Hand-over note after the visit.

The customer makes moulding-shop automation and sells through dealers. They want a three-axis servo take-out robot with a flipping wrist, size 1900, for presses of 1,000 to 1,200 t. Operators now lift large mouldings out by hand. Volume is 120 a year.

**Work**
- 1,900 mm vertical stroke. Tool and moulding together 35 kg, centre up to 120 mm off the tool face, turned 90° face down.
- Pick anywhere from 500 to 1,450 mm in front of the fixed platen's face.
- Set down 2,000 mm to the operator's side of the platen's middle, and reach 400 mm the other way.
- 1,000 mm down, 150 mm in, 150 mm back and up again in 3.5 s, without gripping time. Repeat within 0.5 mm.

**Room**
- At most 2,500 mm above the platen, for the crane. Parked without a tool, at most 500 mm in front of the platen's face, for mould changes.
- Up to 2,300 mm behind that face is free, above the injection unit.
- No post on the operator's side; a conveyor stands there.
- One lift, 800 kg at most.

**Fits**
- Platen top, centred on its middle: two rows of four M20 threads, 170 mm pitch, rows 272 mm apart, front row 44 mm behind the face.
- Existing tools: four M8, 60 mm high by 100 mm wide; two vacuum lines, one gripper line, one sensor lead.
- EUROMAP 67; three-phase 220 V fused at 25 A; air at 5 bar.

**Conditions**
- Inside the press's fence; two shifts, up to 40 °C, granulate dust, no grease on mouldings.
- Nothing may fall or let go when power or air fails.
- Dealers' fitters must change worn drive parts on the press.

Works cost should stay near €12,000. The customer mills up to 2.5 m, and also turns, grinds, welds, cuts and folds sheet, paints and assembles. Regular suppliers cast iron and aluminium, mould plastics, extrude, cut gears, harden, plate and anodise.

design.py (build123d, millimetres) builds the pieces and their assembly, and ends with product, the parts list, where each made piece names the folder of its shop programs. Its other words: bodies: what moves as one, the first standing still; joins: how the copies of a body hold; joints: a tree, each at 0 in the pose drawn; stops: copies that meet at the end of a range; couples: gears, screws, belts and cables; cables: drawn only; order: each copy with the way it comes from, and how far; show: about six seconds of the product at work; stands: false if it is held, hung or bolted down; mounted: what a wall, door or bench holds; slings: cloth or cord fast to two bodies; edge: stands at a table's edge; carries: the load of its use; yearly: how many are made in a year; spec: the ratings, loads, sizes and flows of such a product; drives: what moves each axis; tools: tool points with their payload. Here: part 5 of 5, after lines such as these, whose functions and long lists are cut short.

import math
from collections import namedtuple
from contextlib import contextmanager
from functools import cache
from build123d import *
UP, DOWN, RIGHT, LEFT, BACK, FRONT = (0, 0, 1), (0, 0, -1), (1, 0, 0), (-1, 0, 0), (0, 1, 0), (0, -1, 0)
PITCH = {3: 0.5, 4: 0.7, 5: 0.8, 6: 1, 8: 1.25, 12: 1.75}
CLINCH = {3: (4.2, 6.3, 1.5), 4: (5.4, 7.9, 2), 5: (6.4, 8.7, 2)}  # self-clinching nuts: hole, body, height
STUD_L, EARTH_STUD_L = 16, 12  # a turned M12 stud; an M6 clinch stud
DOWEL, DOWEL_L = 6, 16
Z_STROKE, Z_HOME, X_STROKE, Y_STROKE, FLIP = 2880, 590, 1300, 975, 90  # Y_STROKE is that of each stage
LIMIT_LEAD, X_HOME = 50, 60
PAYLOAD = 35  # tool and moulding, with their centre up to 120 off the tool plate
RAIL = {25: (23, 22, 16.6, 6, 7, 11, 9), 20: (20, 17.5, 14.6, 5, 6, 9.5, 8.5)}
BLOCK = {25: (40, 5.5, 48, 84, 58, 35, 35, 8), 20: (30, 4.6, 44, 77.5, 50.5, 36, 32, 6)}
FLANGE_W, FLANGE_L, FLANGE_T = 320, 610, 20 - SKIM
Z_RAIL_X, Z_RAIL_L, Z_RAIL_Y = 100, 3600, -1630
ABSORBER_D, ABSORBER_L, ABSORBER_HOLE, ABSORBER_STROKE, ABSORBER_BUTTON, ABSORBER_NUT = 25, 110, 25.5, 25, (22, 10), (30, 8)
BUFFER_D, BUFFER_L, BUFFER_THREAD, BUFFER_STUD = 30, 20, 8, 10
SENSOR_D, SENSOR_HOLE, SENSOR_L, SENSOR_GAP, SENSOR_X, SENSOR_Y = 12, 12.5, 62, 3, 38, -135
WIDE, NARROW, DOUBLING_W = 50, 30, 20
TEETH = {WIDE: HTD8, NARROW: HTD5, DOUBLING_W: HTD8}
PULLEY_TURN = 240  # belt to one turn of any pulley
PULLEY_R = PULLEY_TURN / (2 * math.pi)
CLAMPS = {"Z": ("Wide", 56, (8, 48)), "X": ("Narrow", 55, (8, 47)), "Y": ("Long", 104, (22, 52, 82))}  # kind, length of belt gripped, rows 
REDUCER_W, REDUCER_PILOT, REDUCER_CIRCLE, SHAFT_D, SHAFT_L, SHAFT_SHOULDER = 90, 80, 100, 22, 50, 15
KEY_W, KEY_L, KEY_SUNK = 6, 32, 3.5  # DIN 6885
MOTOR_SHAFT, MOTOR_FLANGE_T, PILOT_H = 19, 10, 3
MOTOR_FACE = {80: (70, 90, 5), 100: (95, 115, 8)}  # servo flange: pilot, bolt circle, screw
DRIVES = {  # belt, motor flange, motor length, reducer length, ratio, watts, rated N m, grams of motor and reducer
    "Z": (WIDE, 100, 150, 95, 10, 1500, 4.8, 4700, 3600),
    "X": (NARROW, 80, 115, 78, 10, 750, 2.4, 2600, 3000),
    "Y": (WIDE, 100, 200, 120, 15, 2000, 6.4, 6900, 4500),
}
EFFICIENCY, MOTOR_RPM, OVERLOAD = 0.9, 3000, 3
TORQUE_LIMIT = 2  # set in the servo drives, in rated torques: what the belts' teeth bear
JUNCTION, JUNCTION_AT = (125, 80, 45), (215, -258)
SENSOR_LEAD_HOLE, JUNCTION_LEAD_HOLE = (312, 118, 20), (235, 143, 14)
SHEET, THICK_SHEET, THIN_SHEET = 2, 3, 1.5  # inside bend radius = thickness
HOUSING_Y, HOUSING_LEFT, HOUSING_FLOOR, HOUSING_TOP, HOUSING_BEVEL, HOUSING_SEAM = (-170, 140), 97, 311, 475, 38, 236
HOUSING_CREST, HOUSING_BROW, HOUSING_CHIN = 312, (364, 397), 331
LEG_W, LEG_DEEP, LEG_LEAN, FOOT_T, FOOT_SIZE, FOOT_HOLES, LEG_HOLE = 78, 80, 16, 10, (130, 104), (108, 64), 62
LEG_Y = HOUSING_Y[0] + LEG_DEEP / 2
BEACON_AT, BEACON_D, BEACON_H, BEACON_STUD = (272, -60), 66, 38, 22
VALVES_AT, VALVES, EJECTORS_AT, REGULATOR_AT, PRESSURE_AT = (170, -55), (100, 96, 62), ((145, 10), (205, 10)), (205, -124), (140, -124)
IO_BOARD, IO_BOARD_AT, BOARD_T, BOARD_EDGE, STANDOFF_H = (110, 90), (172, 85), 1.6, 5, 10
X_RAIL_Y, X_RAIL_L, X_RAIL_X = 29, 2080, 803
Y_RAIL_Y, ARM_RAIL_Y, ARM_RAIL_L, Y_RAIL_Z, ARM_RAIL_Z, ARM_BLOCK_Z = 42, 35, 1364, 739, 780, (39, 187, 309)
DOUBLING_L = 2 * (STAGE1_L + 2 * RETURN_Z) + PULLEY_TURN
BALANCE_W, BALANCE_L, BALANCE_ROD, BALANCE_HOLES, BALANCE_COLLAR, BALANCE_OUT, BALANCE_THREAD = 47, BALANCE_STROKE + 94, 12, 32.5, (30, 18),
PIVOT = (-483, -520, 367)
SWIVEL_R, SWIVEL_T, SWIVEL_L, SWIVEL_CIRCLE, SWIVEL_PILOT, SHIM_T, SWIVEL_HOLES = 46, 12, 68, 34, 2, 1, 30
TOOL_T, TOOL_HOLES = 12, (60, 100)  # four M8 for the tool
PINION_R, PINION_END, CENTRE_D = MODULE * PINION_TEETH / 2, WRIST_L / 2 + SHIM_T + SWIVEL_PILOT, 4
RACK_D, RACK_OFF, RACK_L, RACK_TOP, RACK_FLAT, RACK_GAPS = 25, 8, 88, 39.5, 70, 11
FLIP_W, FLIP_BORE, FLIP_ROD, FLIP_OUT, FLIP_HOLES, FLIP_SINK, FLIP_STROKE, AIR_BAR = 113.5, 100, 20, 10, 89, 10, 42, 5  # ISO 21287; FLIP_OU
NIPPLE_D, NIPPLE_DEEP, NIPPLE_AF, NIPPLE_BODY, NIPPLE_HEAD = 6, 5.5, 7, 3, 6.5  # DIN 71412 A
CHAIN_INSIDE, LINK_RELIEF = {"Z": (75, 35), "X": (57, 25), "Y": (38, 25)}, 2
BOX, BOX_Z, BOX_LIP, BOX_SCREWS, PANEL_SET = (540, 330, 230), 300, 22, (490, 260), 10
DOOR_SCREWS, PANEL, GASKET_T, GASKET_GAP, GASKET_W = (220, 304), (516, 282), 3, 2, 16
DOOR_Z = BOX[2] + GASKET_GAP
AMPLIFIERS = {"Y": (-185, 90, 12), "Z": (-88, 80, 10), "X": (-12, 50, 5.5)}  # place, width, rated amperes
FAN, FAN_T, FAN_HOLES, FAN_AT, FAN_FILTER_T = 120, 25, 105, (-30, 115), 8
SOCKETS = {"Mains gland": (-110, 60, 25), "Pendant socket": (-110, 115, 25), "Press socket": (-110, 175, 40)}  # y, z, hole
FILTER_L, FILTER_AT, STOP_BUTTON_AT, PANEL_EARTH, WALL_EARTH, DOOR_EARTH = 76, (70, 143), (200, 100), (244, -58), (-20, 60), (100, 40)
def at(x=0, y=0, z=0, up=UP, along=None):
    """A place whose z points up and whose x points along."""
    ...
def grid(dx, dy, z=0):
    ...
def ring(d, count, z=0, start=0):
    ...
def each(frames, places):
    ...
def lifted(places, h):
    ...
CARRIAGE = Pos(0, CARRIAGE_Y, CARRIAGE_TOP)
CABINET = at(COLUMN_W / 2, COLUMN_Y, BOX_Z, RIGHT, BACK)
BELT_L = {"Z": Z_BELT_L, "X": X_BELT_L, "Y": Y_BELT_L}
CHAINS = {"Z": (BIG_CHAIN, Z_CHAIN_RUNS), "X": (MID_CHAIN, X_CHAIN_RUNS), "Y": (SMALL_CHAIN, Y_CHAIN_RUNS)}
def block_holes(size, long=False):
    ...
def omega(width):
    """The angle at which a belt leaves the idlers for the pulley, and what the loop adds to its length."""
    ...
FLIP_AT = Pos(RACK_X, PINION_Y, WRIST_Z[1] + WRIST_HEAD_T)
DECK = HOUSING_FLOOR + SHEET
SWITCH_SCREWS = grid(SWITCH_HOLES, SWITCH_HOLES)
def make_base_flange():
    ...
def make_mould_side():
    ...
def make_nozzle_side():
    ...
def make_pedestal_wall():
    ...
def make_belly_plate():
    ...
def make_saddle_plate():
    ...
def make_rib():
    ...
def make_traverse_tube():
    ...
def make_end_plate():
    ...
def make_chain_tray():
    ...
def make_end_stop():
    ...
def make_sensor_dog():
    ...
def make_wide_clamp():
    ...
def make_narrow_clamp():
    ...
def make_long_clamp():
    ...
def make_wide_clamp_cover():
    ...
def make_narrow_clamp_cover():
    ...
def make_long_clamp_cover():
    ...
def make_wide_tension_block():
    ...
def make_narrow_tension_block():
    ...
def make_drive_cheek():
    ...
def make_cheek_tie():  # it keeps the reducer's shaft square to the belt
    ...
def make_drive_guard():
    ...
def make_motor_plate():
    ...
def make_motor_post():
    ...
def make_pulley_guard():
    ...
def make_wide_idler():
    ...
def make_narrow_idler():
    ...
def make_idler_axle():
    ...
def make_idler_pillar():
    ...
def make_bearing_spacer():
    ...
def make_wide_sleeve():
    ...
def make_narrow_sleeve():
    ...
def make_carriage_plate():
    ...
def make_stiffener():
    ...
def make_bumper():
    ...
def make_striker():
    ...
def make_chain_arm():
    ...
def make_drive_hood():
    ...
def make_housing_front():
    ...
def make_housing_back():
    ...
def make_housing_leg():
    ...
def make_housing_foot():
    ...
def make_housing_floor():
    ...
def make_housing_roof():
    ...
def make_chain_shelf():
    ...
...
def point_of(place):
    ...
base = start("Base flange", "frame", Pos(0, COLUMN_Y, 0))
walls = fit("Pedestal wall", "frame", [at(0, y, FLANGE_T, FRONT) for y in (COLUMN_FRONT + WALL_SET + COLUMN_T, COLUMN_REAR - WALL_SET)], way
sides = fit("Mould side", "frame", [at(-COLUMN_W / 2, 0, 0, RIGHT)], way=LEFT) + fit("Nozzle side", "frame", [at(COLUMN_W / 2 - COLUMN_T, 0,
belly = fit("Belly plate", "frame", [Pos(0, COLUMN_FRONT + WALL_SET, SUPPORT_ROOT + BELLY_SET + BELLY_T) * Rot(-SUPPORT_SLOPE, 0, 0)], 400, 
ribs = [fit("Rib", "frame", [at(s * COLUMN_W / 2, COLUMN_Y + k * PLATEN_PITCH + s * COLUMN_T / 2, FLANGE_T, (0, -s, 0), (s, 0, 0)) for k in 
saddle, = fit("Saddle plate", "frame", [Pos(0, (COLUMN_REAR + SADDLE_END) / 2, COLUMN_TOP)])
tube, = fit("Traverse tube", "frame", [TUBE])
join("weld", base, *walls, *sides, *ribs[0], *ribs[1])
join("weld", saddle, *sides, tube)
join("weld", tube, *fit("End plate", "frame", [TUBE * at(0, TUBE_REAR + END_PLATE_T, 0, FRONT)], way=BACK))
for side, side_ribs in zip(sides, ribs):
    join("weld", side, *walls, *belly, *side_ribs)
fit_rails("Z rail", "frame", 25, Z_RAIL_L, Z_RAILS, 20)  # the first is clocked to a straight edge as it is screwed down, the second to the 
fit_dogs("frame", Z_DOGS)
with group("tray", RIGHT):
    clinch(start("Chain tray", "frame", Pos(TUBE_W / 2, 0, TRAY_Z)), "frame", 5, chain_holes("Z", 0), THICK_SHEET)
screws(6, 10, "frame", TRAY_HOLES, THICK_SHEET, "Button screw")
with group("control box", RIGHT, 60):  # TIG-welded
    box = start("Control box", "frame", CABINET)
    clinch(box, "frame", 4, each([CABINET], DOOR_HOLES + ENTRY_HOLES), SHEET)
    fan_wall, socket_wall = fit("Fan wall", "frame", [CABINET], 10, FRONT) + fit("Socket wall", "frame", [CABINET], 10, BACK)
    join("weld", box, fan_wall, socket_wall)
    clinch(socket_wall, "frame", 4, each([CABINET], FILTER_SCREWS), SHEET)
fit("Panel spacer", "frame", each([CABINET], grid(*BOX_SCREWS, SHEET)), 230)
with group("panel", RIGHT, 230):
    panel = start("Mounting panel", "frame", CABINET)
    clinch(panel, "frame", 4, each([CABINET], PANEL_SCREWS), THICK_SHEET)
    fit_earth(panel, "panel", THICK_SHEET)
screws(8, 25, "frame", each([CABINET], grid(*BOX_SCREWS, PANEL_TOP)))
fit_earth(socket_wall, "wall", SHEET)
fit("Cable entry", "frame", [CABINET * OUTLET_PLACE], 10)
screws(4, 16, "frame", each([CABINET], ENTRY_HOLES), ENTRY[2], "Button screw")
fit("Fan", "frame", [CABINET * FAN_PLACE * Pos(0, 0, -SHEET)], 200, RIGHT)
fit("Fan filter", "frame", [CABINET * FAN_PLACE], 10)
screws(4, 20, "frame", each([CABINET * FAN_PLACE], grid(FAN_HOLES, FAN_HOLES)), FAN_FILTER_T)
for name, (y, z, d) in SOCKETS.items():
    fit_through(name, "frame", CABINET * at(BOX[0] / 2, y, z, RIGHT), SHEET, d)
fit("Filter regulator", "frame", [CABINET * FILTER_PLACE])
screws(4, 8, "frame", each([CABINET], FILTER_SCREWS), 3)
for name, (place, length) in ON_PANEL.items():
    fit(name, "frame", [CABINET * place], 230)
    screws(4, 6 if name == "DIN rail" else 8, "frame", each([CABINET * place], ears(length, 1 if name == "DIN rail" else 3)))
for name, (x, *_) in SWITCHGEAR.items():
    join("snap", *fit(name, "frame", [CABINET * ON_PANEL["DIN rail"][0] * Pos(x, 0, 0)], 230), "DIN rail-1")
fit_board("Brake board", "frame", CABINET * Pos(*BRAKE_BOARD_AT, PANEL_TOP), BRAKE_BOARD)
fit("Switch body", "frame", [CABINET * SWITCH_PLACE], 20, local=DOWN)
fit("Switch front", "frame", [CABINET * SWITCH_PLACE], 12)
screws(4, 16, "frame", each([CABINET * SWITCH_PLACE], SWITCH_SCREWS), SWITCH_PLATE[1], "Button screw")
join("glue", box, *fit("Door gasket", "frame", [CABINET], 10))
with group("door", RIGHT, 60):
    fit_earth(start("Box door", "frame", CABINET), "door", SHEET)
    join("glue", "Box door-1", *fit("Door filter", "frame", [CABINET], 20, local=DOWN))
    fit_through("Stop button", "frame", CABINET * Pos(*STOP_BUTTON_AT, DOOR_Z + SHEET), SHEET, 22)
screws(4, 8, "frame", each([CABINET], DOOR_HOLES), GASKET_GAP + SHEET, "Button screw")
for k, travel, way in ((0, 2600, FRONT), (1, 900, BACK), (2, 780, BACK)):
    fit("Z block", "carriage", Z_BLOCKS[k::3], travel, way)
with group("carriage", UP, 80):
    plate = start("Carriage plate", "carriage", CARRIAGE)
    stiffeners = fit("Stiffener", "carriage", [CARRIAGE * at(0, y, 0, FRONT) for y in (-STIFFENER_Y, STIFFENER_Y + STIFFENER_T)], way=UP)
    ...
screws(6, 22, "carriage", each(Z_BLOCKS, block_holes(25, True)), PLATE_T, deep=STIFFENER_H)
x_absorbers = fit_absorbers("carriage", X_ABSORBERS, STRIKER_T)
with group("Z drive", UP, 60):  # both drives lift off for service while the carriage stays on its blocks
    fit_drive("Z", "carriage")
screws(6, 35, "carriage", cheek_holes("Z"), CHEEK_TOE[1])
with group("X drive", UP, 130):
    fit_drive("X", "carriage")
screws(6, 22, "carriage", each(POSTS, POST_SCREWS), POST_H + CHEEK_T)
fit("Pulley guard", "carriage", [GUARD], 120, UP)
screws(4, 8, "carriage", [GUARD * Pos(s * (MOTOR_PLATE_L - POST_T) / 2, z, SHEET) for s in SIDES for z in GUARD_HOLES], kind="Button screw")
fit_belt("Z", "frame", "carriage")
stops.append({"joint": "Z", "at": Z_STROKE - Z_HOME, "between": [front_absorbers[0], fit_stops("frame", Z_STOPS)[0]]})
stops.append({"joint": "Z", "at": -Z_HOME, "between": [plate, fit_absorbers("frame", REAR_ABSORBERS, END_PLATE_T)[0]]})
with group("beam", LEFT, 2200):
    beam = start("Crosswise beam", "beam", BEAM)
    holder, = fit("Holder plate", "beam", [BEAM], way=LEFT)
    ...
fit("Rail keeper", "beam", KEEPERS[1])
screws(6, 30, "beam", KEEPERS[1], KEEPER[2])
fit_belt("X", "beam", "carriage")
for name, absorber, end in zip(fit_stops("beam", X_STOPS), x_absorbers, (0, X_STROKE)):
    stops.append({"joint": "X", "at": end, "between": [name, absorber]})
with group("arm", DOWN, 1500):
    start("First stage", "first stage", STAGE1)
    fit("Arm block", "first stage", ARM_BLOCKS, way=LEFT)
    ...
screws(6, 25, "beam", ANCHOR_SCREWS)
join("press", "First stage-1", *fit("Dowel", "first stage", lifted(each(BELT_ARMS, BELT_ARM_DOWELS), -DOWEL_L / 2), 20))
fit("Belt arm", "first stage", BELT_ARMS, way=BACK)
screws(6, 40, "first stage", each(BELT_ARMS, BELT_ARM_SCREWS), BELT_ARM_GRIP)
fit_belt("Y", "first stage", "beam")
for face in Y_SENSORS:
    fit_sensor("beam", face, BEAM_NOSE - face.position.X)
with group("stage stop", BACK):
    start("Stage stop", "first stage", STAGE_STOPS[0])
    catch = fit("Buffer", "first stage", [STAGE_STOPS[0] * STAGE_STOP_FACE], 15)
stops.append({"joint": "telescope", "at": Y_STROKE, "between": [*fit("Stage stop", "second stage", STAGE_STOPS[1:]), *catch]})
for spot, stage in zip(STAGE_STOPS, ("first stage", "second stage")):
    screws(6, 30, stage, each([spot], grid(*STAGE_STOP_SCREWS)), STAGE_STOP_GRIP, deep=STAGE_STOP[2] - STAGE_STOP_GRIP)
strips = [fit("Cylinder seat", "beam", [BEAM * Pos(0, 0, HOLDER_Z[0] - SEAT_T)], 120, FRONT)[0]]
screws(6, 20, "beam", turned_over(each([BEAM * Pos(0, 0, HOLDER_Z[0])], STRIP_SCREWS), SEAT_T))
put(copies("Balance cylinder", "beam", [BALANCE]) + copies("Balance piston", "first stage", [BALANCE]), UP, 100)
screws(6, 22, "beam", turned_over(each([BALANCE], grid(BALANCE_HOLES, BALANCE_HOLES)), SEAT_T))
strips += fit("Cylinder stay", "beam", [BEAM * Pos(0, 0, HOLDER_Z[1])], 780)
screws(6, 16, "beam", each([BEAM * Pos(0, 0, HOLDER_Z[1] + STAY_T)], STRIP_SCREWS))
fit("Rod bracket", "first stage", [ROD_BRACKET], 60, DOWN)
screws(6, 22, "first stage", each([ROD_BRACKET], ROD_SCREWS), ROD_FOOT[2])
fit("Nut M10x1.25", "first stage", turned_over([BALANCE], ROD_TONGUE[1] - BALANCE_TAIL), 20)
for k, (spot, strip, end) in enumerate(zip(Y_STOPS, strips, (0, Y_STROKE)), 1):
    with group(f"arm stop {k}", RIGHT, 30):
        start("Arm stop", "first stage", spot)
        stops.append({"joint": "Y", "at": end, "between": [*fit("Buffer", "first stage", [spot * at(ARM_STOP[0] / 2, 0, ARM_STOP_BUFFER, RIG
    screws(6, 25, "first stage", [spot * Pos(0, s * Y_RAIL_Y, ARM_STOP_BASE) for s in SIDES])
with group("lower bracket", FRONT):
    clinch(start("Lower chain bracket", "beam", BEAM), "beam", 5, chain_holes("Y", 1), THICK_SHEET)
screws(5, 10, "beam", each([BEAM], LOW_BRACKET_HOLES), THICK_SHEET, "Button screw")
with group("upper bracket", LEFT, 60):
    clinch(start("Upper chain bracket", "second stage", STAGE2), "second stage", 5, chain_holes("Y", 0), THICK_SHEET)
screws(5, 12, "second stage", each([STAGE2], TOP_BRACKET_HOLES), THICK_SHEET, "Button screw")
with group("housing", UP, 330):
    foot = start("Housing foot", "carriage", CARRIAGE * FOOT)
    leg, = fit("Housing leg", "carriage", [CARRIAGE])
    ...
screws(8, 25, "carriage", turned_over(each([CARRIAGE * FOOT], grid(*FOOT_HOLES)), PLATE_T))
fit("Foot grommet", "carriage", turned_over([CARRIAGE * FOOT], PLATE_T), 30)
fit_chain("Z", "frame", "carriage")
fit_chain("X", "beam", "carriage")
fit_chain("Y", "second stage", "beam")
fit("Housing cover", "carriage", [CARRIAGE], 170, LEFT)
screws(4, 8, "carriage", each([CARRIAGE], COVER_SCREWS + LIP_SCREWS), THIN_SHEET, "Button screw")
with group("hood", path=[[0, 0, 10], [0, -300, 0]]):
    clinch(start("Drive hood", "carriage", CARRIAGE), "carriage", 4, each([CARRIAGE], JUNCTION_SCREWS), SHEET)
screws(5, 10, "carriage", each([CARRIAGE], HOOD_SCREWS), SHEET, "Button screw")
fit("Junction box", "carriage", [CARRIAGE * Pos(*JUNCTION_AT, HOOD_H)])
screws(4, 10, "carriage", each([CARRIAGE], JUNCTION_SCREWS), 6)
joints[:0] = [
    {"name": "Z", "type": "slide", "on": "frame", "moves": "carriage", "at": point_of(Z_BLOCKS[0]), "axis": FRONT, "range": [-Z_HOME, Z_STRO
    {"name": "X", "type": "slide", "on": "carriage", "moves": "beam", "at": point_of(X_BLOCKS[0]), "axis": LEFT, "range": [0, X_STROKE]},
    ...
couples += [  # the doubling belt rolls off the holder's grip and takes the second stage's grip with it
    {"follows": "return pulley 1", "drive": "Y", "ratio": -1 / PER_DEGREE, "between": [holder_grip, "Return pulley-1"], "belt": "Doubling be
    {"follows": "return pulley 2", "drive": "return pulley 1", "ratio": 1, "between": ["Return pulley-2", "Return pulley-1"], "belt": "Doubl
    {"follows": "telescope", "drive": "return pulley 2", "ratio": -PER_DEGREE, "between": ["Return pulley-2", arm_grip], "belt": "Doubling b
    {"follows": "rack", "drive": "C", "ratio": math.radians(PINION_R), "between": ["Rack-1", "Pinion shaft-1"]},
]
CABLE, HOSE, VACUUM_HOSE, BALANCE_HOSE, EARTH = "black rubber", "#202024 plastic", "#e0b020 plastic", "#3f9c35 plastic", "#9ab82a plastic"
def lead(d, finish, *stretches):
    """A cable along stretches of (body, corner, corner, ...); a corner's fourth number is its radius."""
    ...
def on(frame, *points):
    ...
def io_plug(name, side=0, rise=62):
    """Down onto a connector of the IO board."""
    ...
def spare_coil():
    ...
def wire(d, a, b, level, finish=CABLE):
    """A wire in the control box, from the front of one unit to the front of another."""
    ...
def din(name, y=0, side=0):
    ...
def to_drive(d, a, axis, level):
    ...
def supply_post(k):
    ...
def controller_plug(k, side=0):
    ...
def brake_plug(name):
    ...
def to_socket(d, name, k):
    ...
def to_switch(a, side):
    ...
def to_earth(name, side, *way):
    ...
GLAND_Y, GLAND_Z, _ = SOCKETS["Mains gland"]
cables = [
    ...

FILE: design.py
    *[lead(d, HOSE, ("carriage", *on(CARRIAGE, (x, VALVES_AT[1] + s * VALVES[1] / 2, DECK + 14), (x, y - s * half, DECK + 14)))) for d, (x, y), s, half in ((6, EJECTORS_AT[0], 1, 11), (6, EJECTORS_AT[1], 1, 11), (8, REGULATOR_AT, -1, 15), (4, PRESSURE_AT, -1, 11))],
    lead(6, CABLE, ("carriage", *io_plug("spare", 0, 70)[::-1], *on(CARRIAGE, (HOUSING_CHIN - LEG_W / 2 - 20, LEG_Y, DECK + 82), (HOUSING_CHIN - LEG_W / 2 - 20, LEG_Y, HOUSING_FLOOR - 8),
                                                                    (JUNCTION_LEAD_HOLE[0], LEG_Y, JUNCTION_LEAD_HOLE[1]), (JUNCTION_LEAD_HOLE[0], JUNCTION_AT[1] + JUNCTION[1] / 2, JUNCTION_LEAD_HOLE[1])))),
    spare_coil(),
    lead(12, CABLE, ("frame", *on(CABINET, (BOX[0] / 2 + 28, GLAND_Y, GLAND_Z), (BOX[0] / 2 - 28, GLAND_Y, GLAND_Z), (din("Terminal block")[0] + 20, GLAND_Y + 10, GLAND_Z - 10)))),
    to_switch(din("Terminal block", -10, -8), -1),
    to_switch(din("Breaker", -14), 1),
    wire(8, din("Breaker", 14), din("Contactor", 14), 132),
    to_earth("panel", 14, (PANEL_EARTH[0], PANEL_EARTH[1] - 34, 85)),
    to_earth("wall", 6, (BOX[0] / 2 - SHEET - 3.7, WALL_EARTH[0], 125)),
    to_earth("door", -2, (60, -20, 205), (60, 120, 215), (DOOR_EARTH[0], 120, DOOR_Z - 3.7)),  # with a loop that lets the door be lifted off
    *[to_drive(8, din("Contactor", -14 + 8 * k), axis, 135 + 10 * k) for k, axis in enumerate("XZY")],
    *[to_drive(5, controller_plug(1, 8 * k - 8), axis, 100 + 7 * k) for k, axis in enumerate("XZY")],
    wire(6, din("Breaker"), din("Control breaker", -14), 112),
    wire(5, din("Control breaker", 14), supply_post(-3), 135),
    wire(4, supply_post(3), controller_plug(3, -8), 85),
    wire(4, supply_post(1), din("Safety relay", 14), 138),
    wire(4, din("Safety relay", 7), brake_plug("supply"), 142),
    wire(5, din("Safety relay", -7), controller_plug(2, -8), 146),
    wire(4, din("Safety relay", -14), din("Contactor", 5), 132),
    wire(4, din("Safety relay", -21), din("Contactor", -21, 14), 132),
    *[to_drive(4, din("Safety relay", 20, 7 * k - 7), axis, 165 + 7 * k) for k, axis in enumerate("XZY")],
    wire(4, controller_plug(0, -10), brake_plug("release"), 84),
    to_drive(4, brake_plug("brake"), "Y", 70),
    lead(4, CABLE, ("frame", *on(CABINET, din("Safety relay"), (*din("Safety relay")[:2], 150), (*STOP_BUTTON_AT, 150), (*STOP_BUTTON_AT, DOOR_Z - 40)))),
    lead(3, CABLE, ("frame", *on(CABINET, supply_post(0), (*supply_post(0)[:2], 90), (0, 75, 90), (FAN_T - BOX[0] / 2 - 10, 75, 90), (FAN_T - BOX[0] / 2 - 10, FAN_AT[0] + FAN / 2, 90)))),
    to_socket(8, "Pendant socket", 2),
    to_socket(10, "Press socket", 3),
]


# ---------------------------------------------------------------- what the pieces are

PAINT, BLACK_PAINT, BLACKENED, ANODISED, BLACK_ANODISED = "#d3dde4 paint", "black paint", "blackened steel", "aluminium", "#1b1b1e aluminium"
S235, DC01, C45, FREE_CUTTING, AL6061, AL6063 = "mild steel S235", "steel DC01", "steel C45", "free-cutting steel 11SMnPb30", "aluminium 6061-T6", "aluminium 6063-T6"


def made(material, finish, *names):
    return {name: {"folder": name.lower().replace(" ", "_"), "material": material, "finish": finish} for name in names}


def bought(name, material, finish, grams, **more):
    return {"bought": name, "material": material, "finish": finish, "grams": grams, **more}


def threads(spots, d, depth, male=False, pitch=None):
    return [{"male": male, "d": d, "pitch": pitch or PITCH[d], "from": point_of(p), "to": point_of(p * Pos(0, 0, -depth))} for p in spots]


pieces = {
    **made(S235, PAINT, "Base flange", "Pedestal wall", "Mould side", "Nozzle side", "Belly plate", "Rib", "Saddle plate", "Traverse tube", "End plate", "Crosswise beam", "Holder plate", "Tail cap", "Housing foot"),
    **made(DC01, PAINT, "Chain tray", "Pulley guard", "Drive guard", "Housing leg", "Housing front", "Housing floor", "Housing back", "Chain shelf", "Housing roof", "Housing cover", "Lower chain bracket", "Upper chain bracket", "Control box", "Fan wall", "Socket wall", "Box door"),
    **made(DC01, "white paint", "Drive hood"),
    **made("galvanised steel DX51D", "zinc steel", "Mounting panel"),
    **made(S235, BLACKENED, "Carriage plate", "Stiffener", "Striker", "Bumper", "Chain arm", "Sensor dog", "Rail keeper", "Cylinder seat", "Cylinder stay", "Rod bracket", "Belt grip", "Anchor grip"),
    **made(S235, BLACKENED, "Wide tension block", "Narrow tension block", *[f"{kind} {part}" for kind, _, _ in CLAMPS.values() for part in ("clamp", "clamp cover")]),
    **made(FREE_CUTTING, BLACKENED, "Narrow idler", "Wide sleeve", "Narrow sleeve", "Bearing spacer", "Fork spacer"),
    **made(C45, BLACKENED, "Idler axle", "Idler pillar", "Return axle"),
    **made(C45, "steel", "Pinion shaft", "Rack"),
    **made(AL6063, ANODISED, "First stage", "Second stage"),
    **made(AL6061, ANODISED, "End stop", "Stage stop", "Wide idler", "Drive cheek", "Motor plate", "Motor post", "Belt anchor", "Belt pad", "Belt arm", "Arm stop", "Wrist head", "Wrist body", "Swivel cheek", "Cheek tie"),
    **made(AL6061, BLACK_ANODISED, "Pulley block", "Tool plate"),
    **made("phosphor bronze", "bronze", "Rack bush"),
    **made("FR4", "green", "IO board", "Brake board"),
    "Dowel": {"bought": f"ISO2338 {DOWEL}x{DOWEL_L}"},
    "Key": bought(f"parallel key DIN 6885 A {KEY_W}x{KEY_W}x{KEY_L}", "steel", "steel", 9),
    "Axle washer": {"bought": "ISO7089 M12", "finish": "zinc steel"},
    "Earth stud": {"bought": f"STUD M6x{EARTH_STUD_L}"},
    **{f"Clinch nut M{d}": {"bought": f"CLINCH M{d}"} for d in CLINCH},
    "Taper bush": bought(f"taper lock bush 1615, bore {SHAFT_D}, with its two screws, 203 N m", "cast iron", BLACKENED, 480),
    "Shock absorber": bought(f"hydraulic shock absorber M{ABSORBER_D} x 1.5, self-compensating, stroke {ABSORBER_STROKE}, 200 J", "steel", BLACKENED, 330,
                             threads=threads([Pos(0, 0, ABSORBER_HEAD)], ABSORBER_D, ABSORBER_L, True, 1.5)),
    "Absorber nut": bought(f"steel lock nut M{ABSORBER_D} x 1.5", "steel", BLACKENED, 18, threads=threads([Pos(0, 0, ABSORBER_NUT[1])], ABSORBER_D, ABSORBER_NUT[1], False, 1.5)),
    "Rest button": bought("rest button DIN 6321 A, 16 x 5, hardened", "steel", "ground steel", 11),
    "Grease nipple": bought("grease nipple M6, DIN 71412 A, straight", "zinc steel", "zinc steel", 3.1, threads=threads([Pos()], NIPPLE_D, NIPPLE_DEEP, True)),
    "Shim ring": bought("shim ring DIN 988 45x55x1", "steel", "steel", 6),
    "Chain spacer": bought("spacer sleeve 6.6 x 14 x 18", "steel", "zinc steel", 17),
    "Panel spacer": bought("spacer sleeve 9 x 16 x 10", "steel", "zinc steel", 11),
    "Standoff": bought("hexagon standoff M3 x 10, male and female", "brass", "brass", 2, threads=threads([Pos()], 3, 5, True) + threads([Pos(0, 0, STANDOFF_H)], 3, 6)),
    "Buffer": bought(f"rubber buffer {BUFFER_D} x {BUFFER_L} M{BUFFER_THREAD}, urethane, one stud", "rubber", "#e4e0d2 rubber", 32, threads=threads([Pos()], BUFFER_THREAD, BUFFER_STUD, True)),
    "Doubling belt": bought(f"timing belt HTD 8M, {DOUBLING_W} wide, steel cord, open, {DOUBLING_L} long, 2700 N", "rubber", "black rubber", 470, flexible=True),
    "Return pulley": bought("timing idler pulley HTD 8M, 30 teeth, 20 mm belt, bored for two 6202", "aluminium 6061", "aluminium", 250),
    "Balance cylinder": bought("air cylinder ISO 15552, 32 x 1000, rod extended by 22, low friction, 346 N pull at 5 bar", "aluminium", "aluminium", 2100, threads=threads(each([at(up=DOWN)], grid(BALANCE_HOLES, BALANCE_HOLES)), 6, 16)),
    "Flip cylinder": bought(f"compact air cylinder {FLIP_BORE} x {FLIP_STROKE} with air cushions, two flow controls with pilot check valves and two reed switches, 3927 N at 5 bar", "aluminium", "aluminium", 2150),
    "Tool ports": bought("tool port block: three air ways and one M8 lead, each with a coupler on top and one at the front", "aluminium", "aluminium", 130),
    "Valve island": bought("valve island G1/8, five places: three detented 5/2 valves and one 5/3 valve, each with two coils, 24 V 1 W; pilot check valve on the gripper's outlet", "aluminium", "aluminium", 880),
    "Ejector": bought("vacuum ejector, nozzle 1.5, 60 l/min, with silencer and non-return valve", "aluminium", "black plastic", 110),
    "Balance regulator": bought("relieving precision pressure regulator G1/8, 0.5 to 8 bar", "aluminium", "aluminium", 150),
    "Filter regulator": bought("air filter regulator G3/8 with gauge and lockable shut-off and dump valve, 10 bar", "aluminium", "aluminium", 720),
    "Pressure switch": bought("pressure switch, 1 to 10 bar, 24 V, PNP", "aluminium", "black plastic", 50),
    "Vacuum switch": bought("digital vacuum switch, 24 V, PNP, snap-in panel mount", "ABS", "#3a3a38 plastic", 60),
    "Beacon": bought("LED beacon with buzzer, red, 24 V 2 W, M22 stud", "PC", "#a3161a plastic", 90, threads=threads([Pos()], BEACON_STUD, 14, True, 1.5)),
    "Junction box": bought("junction box 125 x 80 x 45 with terminals, IP65", "ABS", "white plastic", 190),
    "Proximity switch": bought("inductive proximity switch M12 x 1, 4 mm, 24 V, PNP", "brass", "nickel", 40, threads=threads([Pos(0, 0, SENSOR_L - 8)], SENSOR_D, SENSOR_L - 8, True, 1)),
    "Earth lug": bought("earth ring terminal M6, 4 mm2, crimped", "copper", "tin", 2),
    "Lock washer": bought("serrated lock washer DIN 6798 A 6.4", "spring steel", "zinc steel", 0.4),
    **{name: bought(f"rubber grommet for a {length} x {width} hole, {wall} mm wall", "rubber", "black rubber", math.ceil((length + width) * (wall + 5) / 300)) for name, (length, width, wall) in GROMMETS.items()},
    "Power supply": bought("enclosed power supply 230 V to 24 V 150 W, 6.5 A", "steel", "zinc steel", 480),
    "Controller": bought("three-axis robot controller, 24 V 15 W, EUROMAP 67, pendant port", "steel", "dark grey paint", 650),
    "DIN rail": bought("DIN rail 35 x 7.5, 220 long", "steel", "zinc steel", 77),
    "Breaker": bought("circuit breaker, 3 poles, C 20 A", "PA6 V0", "white plastic", 330),
    "Control breaker": bought("circuit breaker, 2 poles in one module, C 6 A", "PA6 V0", "white plastic", 120),
    "Switch front": bought("load-break main switch, 3 poles, 32 A, padlockable, front 64 x 64, holes 48 x 48", "ABS", "grey plastic", 36),  # its knob turns, but is drawn in one with the plate
    "Contactor": bought("contactor, 3 poles, 25 A, mirror contact, coil 24 V 5 W", "PA6 V0", "dark grey plastic", 480),
    "Safety relay": bought("safety relay, two channels, monitored reset, 24 V 3 W, two instant and three delayed contacts 6 A", "PA6 V0", "yellow plastic", 200),
    "Terminal block": bought("terminal block, 5 ways with earth, 4 mm2, 32 A", "PA6 V0", "grey plastic", 80),
    "Fan": bought("fan 120 x 25, 24 V 4 W", "PBT", "black plastic", 160, threads=threads(grid(FAN_HOLES, FAN_HOLES), 4, FAN_T)),
    "Fan filter": bought("fan filter 120 with louvres and mat, IP54", "ABS", "black plastic", 60),
    "Cable entry": bought("split cable entry frame with seven sealing and gripping inserts, IP54", "PA6", "black plastic", 90),
    "Door gasket": bought(f"self-adhesive EPDM foam gasket, {GASKET_T} thick", "foam", "black rubber", 12),
    "Door filter": bought("filter mat 156 x 106 x 10, open-cell foam, with self-adhesive edge", "foam", "black rubber", 5),
    "Stop button": bought("emergency stop button 22 mm, two NC contacts, 24 V 6 A", "PA6", "red plastic", 70, threads=threads([Pos()], 22, 14, True, 1.5)),
    **{name: bought(text, "brass", "nickel", grams, threads=threads([Pos()], SOCKETS[name][2], 12, True, 1.5)) for name, text, grams in (
        ("Mains gland", "brass cable gland M25 x 1.5, cable 10 to 17 mm", 60), ("Pendant socket", "circular panel socket M25, 19 pins, keyed", 70), ("Press socket", "circular panel socket M40, 50 pins, keyed, EUROMAP 67", 190))},
    **{f"Lock nut M{d}": bought(f"panel nut M{d} x {pitch}", "brass", "nickel", d // 3, threads=threads([Pos(0, 0, 4)], d, 4, False, pitch)) for d, pitch in ((12, 1), (22, 1.5), (25, 1.5), (40, 1.5))},
    **{f"Bearing 6202 {ring_name}": {"bought": "BEARING 6202"} for ring_name in ("inner", "outer")},
    **{f"Bearing 6302 {ring_name}": bought("ball bearing 6302-2RS, 15 x 42 x 13", "bearing steel", "steel", grams) for ring_name, grams in (("inner", 25), ("outer", 57))},
    **{f"Bearing 6909 {ring_name}": bought("ball bearing 6909-2RS C3, 45 x 68 x 12", "bearing steel", "steel", grams) for ring_name, grams in (("inner", 50), ("outer", 80))},
    **{f"{kind} pulley": bought(f"timing pulley HTD {TEETH[width].pitch}M, {PULLEY_TURN // TEETH[width].pitch} teeth, {width} mm belt, for taper bush 1615", C45, BLACKENED, grams)
       for kind, width, grams in (("Wide", WIDE, 760), ("Narrow", NARROW, 560))},
}
pieces["Balance piston"] = {**pieces["Balance cylinder"], "material": "steel", "finish": "chrome", "grams": 1050, "threads": threads([Pos(0, 0, BALANCE_TAIL)], 10, BALANCE_THREAD, True, 1.25)}
pieces["Switch body"] = {**pieces["Switch front"], "material": "PA6", "finish": "black plastic", "grams": 170, "threads": threads(lifted(SWITCH_SCREWS, -SHEET), 4, 12)}
pieces["Flip piston"] = {**pieces["Flip cylinder"], "material": "stainless steel", "finish": "stainless steel", "grams": 520, "threads": threads([at(0, 0, RACK_TOP - FLIP_AT.position.Z, DOWN)], 12, 20)}
for name, size, length, kind, rating, grams in (("Z", 25, Z_RAIL_L, "long", 32.7, 690), ("X", 25, X_RAIL_L, "standard", 26.5, 510), ("Y", 25, ARM_RAIL_L, "standard", 26.5, 510), ("Arm", 20, ARM_RAIL_L, "standard", 17.8, 300)):
    text = f"profile rail and carriage {size}, {kind}, {length} long, {rating} kN"
    pieces[f"{name} rail"] = bought(text, "bearing steel", "ground steel", round({25: 3.21, 20: 2.21}[size] * length))
    pieces[f"{name} block"] = bought(text, "bearing steel", "ground steel", grams, threads=threads(block_holes(size, kind == "long"), RAIL[size][3], BLOCK[size][7]))
for axis, (width, size, _, length, ratio, watts, torque, motor_grams, reducer_grams) in DRIVES.items():
    motor = f"AC servo motor 220 V {watts} W, {torque} N m, {MOTOR_RPM} rpm, flange {size}, 17-bit encoder" + (", spring brake 24 V 9.5 N m" if axis == "Y" else "")
    reducer = f"planetary reducer 90, {ratio}:1, taper roller output bearings, for a {size} flange, clamp hub {MOTOR_SHAFT}"
    pitch, loop = TEETH[width].pitch, omega(width)[1]
    newtons, per_mm = (width * per_width for per_width in {8: (135, 0.0069), 5: (112, 0.0048)}[pitch])
    belt = f"timing belt HTD {pitch}M, {width} wide, high-flex steel cord, open, {round((BELT_L[axis] + loop) / pitch) * pitch} long, {newtons} N"
    pieces[f"{axis} motor"] = bought(motor, "aluminium", BLACK_PAINT, round(motor_grams * 0.72))
    pieces[f"{axis} rotor"] = bought(motor, "steel", "steel", round(motor_grams * 0.28))
    pieces[f"{axis} reducer"] = bought(reducer, "steel", "aluminium", round(reducer_grams * 0.68), threads=threads(each([at(up=DOWN)], ring(REDUCER_CIRCLE, 4, 0, 45)), 6, 14) + threads(motor_holes(axis, length), MOTOR_FACE[size][2], 14))
    pieces[f"{axis} reducer output"] = bought(reducer, "steel", "steel", round(reducer_grams * 0.26))
    pieces[f"{axis} reducer input"] = bought(reducer, "steel", "steel", round(reducer_grams * 0.06))
    pieces[f"{axis} belt"] = bought(belt, "rubber", "black rubber", round(per_mm * BELT_L[axis]), flexible=True)
    pieces[f"{axis} belt loop"] = bought(belt, "rubber", "black rubber", round(per_mm * loop), flexible=True)
    (w, h, _, r), runs = CHAINS[axis]
    run = round(sum(runs) + math.pi * r)
    pieces[f"{axis} cable chain"] = bought(f"cable chain {h} x {w}, inside {CHAIN_INSIDE[axis][1]} x {CHAIN_INSIDE[axis][0]}, bend radius {r}, {run} long, with dividers, end brackets and strain relief", "PA6", "black plastic", round(run * w * h / 2600))
    pieces[f"{axis} servo drive"] = bought(f"servo drive 3 x 220 V {watts} W, {AMPLIFIERS[axis][2]} A, {AMPLIFIERS[axis][2] * OVERLOAD:g} A peak, with safe torque off, dynamic brake and braking resistor", "aluminium", "dark grey plastic", AMPLIFIERS[axis][1] * 25)
STANDARDS = {"Screw": "ISO4762", "Button screw": "ISO7380", "Bolt": "ISO4017", "Nut": "ISO4032"}

for name in places:
    kind, _, size = name.rpartition(" ")
    if kind in STANDARDS:
        pieces[name] = {"bought": f"{STANDARDS[kind]} {size}", "finish": BLACKENED if kind == "Screw" else "zinc steel"}

drives = [{"joint": axis, "by": [f"{axis} motor-1", f"{axis} rotor-1"], "rated": (rated := round(torque * ratio * EFFICIENCY / PULLEY_R * 1000)), "peak": TORQUE_LIMIT * rated,
           "speed": MOTOR_RPM / ratio / 60 * PULLEY_TURN, "brake": axis == "Y"} for axis, (_, _, _, _, ratio, _, torque, _, _) in DRIVES.items()]
FLIP_TORQUE = math.pi * FLIP_BORE ** 2 / 4 * AIR_BAR / 10 * PINION_R / 1000 * 0.95
drives.append({"joint": "C", "by": ["Flip cylinder-1", "Flip piston-1"], "rated": round(0.75 * FLIP_TORQUE), "peak": round(FLIP_TORQUE), "speed": 100})  # a quarter is left for the flow controls

if __name__ == "__main__":
    assembly = Compound(children=[
        *[p * make_base_flange() for p in places["Base flange"]],  # Base flange
        *[p * make_pedestal_wall() for p in places["Pedestal wall"]],  # Pedestal wall
        *[p * make_mould_side() for p in places["Mould side"]],  # Mould side
        *[p * make_nozzle_side() for p in places["Nozzle side"]],  # Nozzle side
        *[p * make_belly_plate() for p in places["Belly plate"]],  # Belly plate
        *[p * make_rib() for p in places["Rib"]],  # Rib
        *[p * make_saddle_plate() for p in places["Saddle plate"]],  # Saddle plate
        *[p * make_traverse_tube() for p in places["Traverse tube"]],  # Traverse tube
        *[p * make_end_plate() for p in places["End plate"]],  # End plate
        *[p * make_rail(25, Z_RAIL_L) for p in places["Z rail"]],  # Z rail
        *[p * make_screw(6, 20) for p in places["Screw M6x20"]],  # Screw M6x20
        *[p * make_sensor_dog() for p in places["Sensor dog"]],  # Sensor dog
        *[p * make_screw(5, 12) for p in places["Screw M5x12"]],  # Screw M5x12
        *[p * make_chain_tray() for p in places["Chain tray"]],  # Chain tray
        *[p * make_clinch_nut(5) for p in places["Clinch nut M5"]],  # Clinch nut M5
        *[p * make_button_screw(6, 10) for p in places["Button screw M6x10"]],  # Button screw M6x10
        *[p * make_control_box() for p in places["Control box"]],  # Control box
        *[p * make_clinch_nut(4) for p in places["Clinch nut M4"]],  # Clinch nut M4
        *[p * make_fan_wall() for p in places["Fan wall"]],  # Fan wall
        *[p * make_socket_wall() for p in places["Socket wall"]],  # Socket wall
        *[p * make_panel_spacer() for p in places["Panel spacer"]],  # Panel spacer
        *[p * make_mounting_panel() for p in places["Mounting panel"]],  # Mounting panel
        *[p * make_earth_stud() for p in places["Earth stud"]],  # Earth stud
        *[p * make_lock_washer() for p in places["Lock washer"]],  # Lock washer
        *[p * make_earth_lug() for p in places["Earth lug"]],  # Earth lug
        *[p * make_nut(6) for p in places["Nut M6"]],  # Nut M6
        *[p * make_screw(8, 25) for p in places["Screw M8x25"]],  # Screw M8x25
        *[p * make_cable_entry() for p in places["Cable entry"]],  # Cable entry
        *[p * make_button_screw(4, 16) for p in places["Button screw M4x16"]],  # Button screw M4x16
        *[p * make_fan() for p in places["Fan"]],  # Fan
        *[p * make_fan_filter() for p in places["Fan filter"]],  # Fan filter
        *[p * make_screw(4, 20) for p in places["Screw M4x20"]],  # Screw M4x20
        *[p * make_socket("Mains gland") for p in places["Mains gland"]],  # Mains gland
        *[p * make_panel_nut(25) for p in places["Lock nut M25"]],  # Lock nut M25
        *[p * make_socket("Pendant socket") for p in places["Pendant socket"]],  # Pendant socket
        *[p * make_socket("Press socket") for p in places["Press socket"]],  # Press socket
        *[p * make_panel_nut(40) for p in places["Lock nut M40"]],  # Lock nut M40
        *[p * make_filter_regulator() for p in places["Filter regulator"]],  # Filter regulator
        *[p * make_screw(4, 8) for p in places["Screw M4x8"]],  # Screw M4x8
        *[p * make_servo_drive("Y") for p in places["Y servo drive"]],  # Y servo drive
        *[p * make_servo_drive("Z") for p in places["Z servo drive"]],  # Z servo drive
        *[p * make_servo_drive("X") for p in places["X servo drive"]],  # X servo drive
        *[p * make_power_supply() for p in places["Power supply"]],  # Power supply
        *[p * make_controller() for p in places["Controller"]],  # Controller
        *[p * make_din_rail() for p in places["DIN rail"]],  # DIN rail
        *[p * make_screw(4, 6) for p in places["Screw M4x6"]],  # Screw M4x6
        *[p * make_switchgear("Breaker") for p in places["Breaker"]],  # Breaker
        *[p * make_switchgear("Control breaker") for p in places["Control breaker"]],  # Control breaker
        *[p * make_switchgear("Contactor") for p in places["Contactor"]],  # Contactor
        *[p * make_switchgear("Safety relay") for p in places["Safety relay"]],  # Safety relay
        *[p * make_switchgear("Terminal block") for p in places["Terminal block"]],  # Terminal block
        *[p * make_standoff() for p in places["Standoff"]],  # Standoff
        *[p * make_brake_board() for p in places["Brake board"]],  # Brake board
        *[p * make_screw(3, 6) for p in places["Screw M3x6"]],  # Screw M3x6
        *[p * make_switch_body() for p in places["Switch body"]],  # Switch body
        *[p * make_switch_front() for p in places["Switch front"]],  # Switch front
        *[p * make_door_gasket() for p in places["Door gasket"]],  # Door gasket
        *[p * make_box_door() for p in places["Box door"]],  # Box door
        *[p * make_door_filter() for p in places["Door filter"]],  # Door filter
        *[p * make_stop_button() for p in places["Stop button"]],  # Stop button
        *[p * make_panel_nut(22) for p in places["Lock nut M22"]],  # Lock nut M22
        *[p * make_button_screw(4, 8) for p in places["Button screw M4x8"]],  # Button screw M4x8
        *[p * make_block(25, True) for p in places["Z block"]],  # Z block
        *[p * make_carriage_plate() for p in places["Carriage plate"]],  # Carriage plate
        *[p * make_stiffener() for p in places["Stiffener"]],  # Stiffener
        *[p * make_striker() for p in places["Striker"]],  # Striker
        *[p * make_bumper() for p in places["Bumper"]],  # Bumper
        *[p * make_grommet("Plate grommet") for p in places["Plate grommet"]],  # Plate grommet
        *[p * make_block(25) for p in places["X block"]],  # X block
        *[p * make_screw(6, 22) for p in places["Screw M6x22"]],  # Screw M6x22
        *[p * make_motor_post() for p in places["Motor post"]],  # Motor post
        *[p * make_screw(6, 25) for p in places["Screw M6x25"]],  # Screw M6x25
        *[p * make_absorber() for p in places["Shock absorber"]],  # Shock absorber
        *[p * make_absorber_nut() for p in places["Absorber nut"]],  # Absorber nut
        *[p * make_panel_nut(12) for p in places["Lock nut M12"]],  # Lock nut M12
        *[p * make_sensor() for p in places["Proximity switch"]],  # Proximity switch
        *[p * make_chain_spacer() for p in places["Chain spacer"]],  # Chain spacer
        *[p * make_chain_arm() for p in places["Chain arm"]],  # Chain arm
        *[p * make_screw(6, 35) for p in places["Screw M6x35"]],  # Screw M6x35
        *[p * make_drive_cheek() for p in places["Drive cheek"]],  # Drive cheek
        *[p * make_reducer("Z") for p in places["Z reducer"]],  # Z reducer
        *[p * make_reducer_output("Z") for p in places["Z reducer output"]],  # Z reducer output
        *[p * make_reducer_input("Z") for p in places["Z reducer input"]],  # Z reducer input
        *[p * make_screw(6, 16) for p in places["Screw M6x16"]],  # Screw M6x16
        *[p * make_key() for p in places["Key"]],  # Key
        *[p * make_drive_pulley(WIDE) for p in places["Wide pulley"]],  # Wide pulley
        *[p * make_taper_bush() for p in places["Taper bush"]],  # Taper bush
        *[p * make_wide_idler() for p in places["Wide idler"]],  # Wide idler
        *[p * make_bearing_inner(6302) for p in places["Bearing 6302 inner"]],  # Bearing 6302 inner
        *[p * make_bearing_outer(6302) for p in places["Bearing 6302 outer"]],  # Bearing 6302 outer
        *[p * make_bearing_inner(6202) for p in places["Bearing 6202 inner"]],  # Bearing 6202 inner
        *[p * make_bearing_outer(6202) for p in places["Bearing 6202 outer"]],  # Bearing 6202 outer
        *[p * make_wide_sleeve() for p in places["Wide sleeve"]],  # Wide sleeve
        *[p * make_idler_axle() for p in places["Idler axle"]],  # Idler axle
        *[p * make_bearing_spacer() for p in places["Bearing spacer"]],  # Bearing spacer
        *[p * make_screw(8, 20) for p in places["Screw M8x20"]],  # Screw M8x20
        *[p * make_cheek_tie() for p in places["Cheek tie"]],  # Cheek tie
        *[p * make_motor("Z") for p in places["Z motor"]],  # Z motor
        *[p * make_rotor("Z") for p in places["Z rotor"]],  # Z rotor
        *[p * make_motor_plate() for p in places["Motor plate"]],  # Motor plate
        *[p * make_reducer("X") for p in places["X reducer"]],  # X reducer
        *[p * make_reducer_output("X") for p in places["X reducer output"]],  # X reducer output
        *[p * make_reducer_input("X") for p in places["X reducer input"]],  # X reducer input
        *[p * make_drive_pulley(NARROW) for p in places["Narrow pulley"]],  # Narrow pulley
        *[p * make_narrow_idler() for p in places["Narrow idler"]],  # Narrow idler
        *[p * make_narrow_sleeve() for p in places["Narrow sleeve"]],  # Narrow sleeve
        *[p * make_idler_pillar() for p in places["Idler pillar"]],  # Idler pillar
        *[p * make_motor("X") for p in places["X motor"]],  # X motor
        *[p * make_rotor("X") for p in places["X rotor"]],  # X rotor
        *[p * make_screw(5, 20) for p in places["Screw M5x20"]],  # Screw M5x20
        *[p * make_pulley_guard() for p in places["Pulley guard"]],  # Pulley guard
        *[p * make_wide_clamp() for p in places["Wide clamp"]],  # Wide clamp
        *[p * make_belt("Z") for p in places["Z belt"]],  # Z belt
        *[p * make_belt_loop(WIDE) for p in places["Z belt loop"]],  # Z belt loop
        *[p * make_wide_clamp_cover() for p in places["Wide clamp cover"]],  # Wide clamp cover
        *[p * make_screw(5, 16) for p in places["Screw M5x16"]],  # Screw M5x16
        *[p * make_wide_tension_block() for p in places["Wide tension block"]],  # Wide tension block
        *[p * make_screw(6, 30) for p in places["Screw M6x30"]],  # Screw M6x30
        *[p * make_bolt(6, 50) for p in places["Bolt M6x50"]],  # Bolt M6x50
        *[p * make_drive_guard() for p in places["Drive guard"]],  # Drive guard
        *[p * make_end_stop() for p in places["End stop"]],  # End stop
        *[p * make_screw(8, 55) for p in places["Screw M8x55"]],  # Screw M8x55
        *[p * make_crosswise_beam() for p in places["Crosswise beam"]],  # Crosswise beam
        *[p * make_holder_plate() for p in places["Holder plate"]],  # Holder plate
        *[p * make_tail_cap() for p in places["Tail cap"]],  # Tail cap
        *[p * make_rail(25, X_RAIL_L) for p in places["X rail"]],  # X rail
        *[p * make_rail_keeper() for p in places["Rail keeper"]],  # Rail keeper
        *[p * make_grommet("Beam grommet") for p in places["Beam grommet"]],  # Beam grommet
        *[p * make_block(25) for p in places["Y block"]],  # Y block
        *[p * make_reducer("Y") for p in places["Y reducer"]],  # Y reducer
        *[p * make_reducer_output("Y") for p in places["Y reducer output"]],  # Y reducer output
        *[p * make_reducer_input("Y") for p in places["Y reducer input"]],  # Y reducer input
        *[p * make_motor("Y") for p in places["Y motor"]],  # Y motor
        *[p * make_rotor("Y") for p in places["Y rotor"]],  # Y rotor
        *[p * make_narrow_clamp() for p in places["Narrow clamp"]],  # Narrow clamp
        *[p * make_belt("X") for p in places["X belt"]],  # X belt
        *[p * make_belt_loop(NARROW) for p in places["X belt loop"]],  # X belt loop
        *[p * make_narrow_clamp_cover() for p in places["Narrow clamp cover"]],  # Narrow clamp cover
        *[p * make_narrow_tension_block() for p in places["Narrow tension block"]],  # Narrow tension block
        *[p * make_first_stage() for p in places["First stage"]],  # First stage
        *[p * make_block(20) for p in places["Arm block"]],  # Arm block
        *[p * make_rail(25, ARM_RAIL_L) for p in places["Y rail"]],  # Y rail
        *[p * make_pulley_block() for p in places["Pulley block"]],  # Pulley block
        *[p * make_return_pulley() for p in places["Return pulley"]],  # Return pulley
        *[p * make_fork_spacer() for p in places["Fork spacer"]],  # Fork spacer
        *[p * make_return_axle() for p in places["Return axle"]],  # Return axle
        *[p * make_screw(5, 45) for p in places["Screw M5x45"]],  # Screw M5x45
        *[p * make_axle_washer() for p in places["Axle washer"]],  # Axle washer
        *[p * make_nut(12) for p in places["Nut M12"]],  # Nut M12
        *[p * make_belt_grip() for p in places["Belt grip"]],  # Belt grip
        *[p * make_anchor_grip() for p in places["Anchor grip"]],  # Anchor grip
        *[p * make_doubling_belt() for p in places["Doubling belt"]],  # Doubling belt
        *[p * make_second_stage() for p in places["Second stage"]],  # Second stage
        *[p * make_rail(20, ARM_RAIL_L) for p in places["Arm rail"]],  # Arm rail
        *[p * make_wrist_head() for p in places["Wrist head"]],  # Wrist head
        *[p * make_wrist_body() for p in places["Wrist body"]],  # Wrist body
        *[p * make_rack_bush() for p in places["Rack bush"]],  # Rack bush
        *[p * make_dowel() for p in places["Dowel"]],  # Dowel
        *[p * make_grease_nipple() for p in places["Grease nipple"]],  # Grease nipple
        *[p * make_nut(8) for p in places["Nut M8"]],  # Nut M8
        *[p * make_bolt(8, 20) for p in places["Bolt M8x20"]],  # Bolt M8x20
        *[p * make_bolt(8, 25) for p in places["Bolt M8x25"]],  # Bolt M8x25
        *[p * make_flip_cylinder() for p in places["Flip cylinder"]],  # Flip cylinder
        *[p * make_flip_rod() for p in places["Flip piston"]],  # Flip piston
        *[p * make_rack() for p in places["Rack"]],  # Rack
        *[p * make_screw(8, 110) for p in places["Screw M8x110"]],  # Screw M8x110
        *[p * make_pinion_shaft() for p in places["Pinion shaft"]],  # Pinion shaft
        *[p * make_bearing_inner(6909) for p in places["Bearing 6909 inner"]],  # Bearing 6909 inner
        *[p * make_bearing_outer(6909) for p in places["Bearing 6909 outer"]],  # Bearing 6909 outer
        *[p * make_shim_ring() for p in places["Shim ring"]],  # Shim ring
        *[p * make_swivel_cheek() for p in places["Swivel cheek"]],  # Swivel cheek
        *[p * make_tool_plate() for p in places["Tool plate"]],  # Tool plate
        *[p * make_rest_button() for p in places["Rest button"]],  # Rest button
        *[p * make_tool_ports() for p in places["Tool ports"]],  # Tool ports
        *[p * make_screw(4, 25) for p in places["Screw M4x25"]],  # Screw M4x25
        *[p * make_belt_pad() for p in places["Belt pad"]],  # Belt pad
        *[p * make_screw(4, 16) for p in places["Screw M4x16"]],  # Screw M4x16
        *[p * make_belt_anchor() for p in places["Belt anchor"]],  # Belt anchor
        *[p * make_belt_arm() for p in places["Belt arm"]],  # Belt arm
        *[p * make_screw(6, 40) for p in places["Screw M6x40"]],  # Screw M6x40
        *[p * make_long_clamp() for p in places["Long clamp"]],  # Long clamp
        *[p * make_belt("Y") for p in places["Y belt"]],  # Y belt
        *[p * make_belt_loop(WIDE) for p in places["Y belt loop"]],  # Y belt loop
        *[p * make_long_clamp_cover() for p in places["Long clamp cover"]],  # Long clamp cover
        *[p * make_stage_stop() for p in places["Stage stop"]],  # Stage stop
        *[p * make_buffer() for p in places["Buffer"]],  # Buffer
        *[p * make_cylinder_seat() for p in places["Cylinder seat"]],  # Cylinder seat
        *[p * make_balance_cylinder() for p in places["Balance cylinder"]],  # Balance cylinder
        *[p * make_balance_rod() for p in places["Balance piston"]],  # Balance piston
        *[p * make_cylinder_stay() for p in places["Cylinder stay"]],  # Cylinder stay
        *[p * make_rod_bracket() for p in places["Rod bracket"]],  # Rod bracket
        *[p * make_nut(10) for p in places["Nut M10x1.25"]],  # Nut M10x1.25
        *[p * make_arm_stop() for p in places["Arm stop"]],  # Arm stop
        *[p * make_lower_chain_bracket() for p in places["Lower chain bracket"]],  # Lower chain bracket
        *[p * make_button_screw(5, 10) for p in places["Button screw M5x10"]],  # Button screw M5x10
        *[p * make_upper_chain_bracket() for p in places["Upper chain bracket"]],  # Upper chain bracket
        *[p * make_button_screw(5, 12) for p in places["Button screw M5x12"]],  # Button screw M5x12
        *[p * make_housing_foot() for p in places["Housing foot"]],  # Housing foot
        *[p * make_housing_leg() for p in places["Housing leg"]],  # Housing leg
        *[p * make_housing_front() for p in places["Housing front"]],  # Housing front
        *[p * make_housing_floor() for p in places["Housing floor"]],  # Housing floor
        *[p * make_housing_back() for p in places["Housing back"]],  # Housing back
        *[p * make_chain_shelf() for p in places["Chain shelf"]],  # Chain shelf
        *[p * make_housing_roof() for p in places["Housing roof"]],  # Housing roof
        *[p * make_clinch_nut(3) for p in places["Clinch nut M3"]],  # Clinch nut M3
        *[p * make_grommet("Deck grommet") for p in places["Deck grommet"]],  # Deck grommet
        *[p * make_grommet("Floor grommet") for p in places["Floor grommet"]],  # Floor grommet
        *[p * make_grommet("Leg grommet") for p in places["Leg grommet"]],  # Leg grommet
        *[p * make_valve_island() for p in places["Valve island"]],  # Valve island
        *[p * make_ejector() for p in places["Ejector"]],  # Ejector
        *[p * make_balance_regulator() for p in places["Balance regulator"]],  # Balance regulator
        *[p * make_pressure_switch() for p in places["Pressure switch"]],  # Pressure switch
        *[p * make_io_board() for p in places["IO board"]],  # IO board
        *[p * make_vacuum_switch() for p in places["Vacuum switch"]],  # Vacuum switch
        *[p * make_beacon() for p in places["Beacon"]],  # Beacon
        *[p * make_grommet("Foot grommet") for p in places["Foot grommet"]],  # Foot grommet
        *[p * make_chain("Z") for p in places["Z cable chain"]],  # Z cable chain
        *[p * make_button_screw(5, 8) for p in places["Button screw M5x8"]],  # Button screw M5x8
        *[p * make_chain("X") for p in places["X cable chain"]],  # X cable chain
        *[p * make_chain("Y") for p in places["Y cable chain"]],  # Y cable chain
        *[p * make_housing_cover() for p in places["Housing cover"]],  # Housing cover
        *[p * make_drive_hood() for p in places["Drive hood"]],  # Drive hood
        *[p * make_junction_box() for p in places["Junction box"]],  # Junction box
        *[p * make_screw(4, 10) for p in places["Screw M4x10"]],  # Screw M4x10
    ])

product = {
    "name": "Three-axis servo take-out robot, size 1900",
    "yearly": 120,
    "pieces": pieces,
    "bodies": bodies,
    "joins": joins,
    "joints": joints,
    "stops": stops,
    "couples": couples,
    "drives": drives,
    "tools": [{"on": "Tool plate-1", "at": [PIVOT[0] - SWIVEL_L - TOOL_T, PIVOT[1], PIVOT[2]], "payload_kg": PAYLOAD}],
    "carries": [{"on": ["Tool plate-1"], "newtons": round(PAYLOAD * 9.81)}],
    "slings": [["Z cable chain-1", "frame", "carriage"], ["X cable chain-1", "beam", "carriage"], ["Y cable chain-1", "second stage", "beam"]],
    "cables": cables,
    "order": benches[0],
    "show": [
        {"move": {"X": 380}, "seconds": 0.65},
        {"move": {"Y": 490}, "seconds": 1},
        {"move": {"X": 530}, "seconds": 0.45},
        {"move": {"X": 380}, "seconds": 0.45},
        {"move": {"Y": 10}, "seconds": 1.2},  # loaded, so it starts slower
        {"move": {"Z": 1150, "C": FLIP}, "seconds": 1.5},
        {"move": {"Y": 210}, "seconds": 0.65},
        {"move": {"Y": 10}, "seconds": 0.65},
        {"move": {"Z": 0, "X": X_HOME, "C": 0}, "seconds": 1.5},
    ],
    "stands": False,
    "mounted": ["Base flange-1"],  # on top of the press's fixed platen, inside its fence: the arm's pulleys and the belts' straights run open
    "edge": [-1, 0, FLANGE_W / 2 + 20],  # the platen's face
    "spec": {"grams": 640000, "volts": 220, "watts": 4250},
}
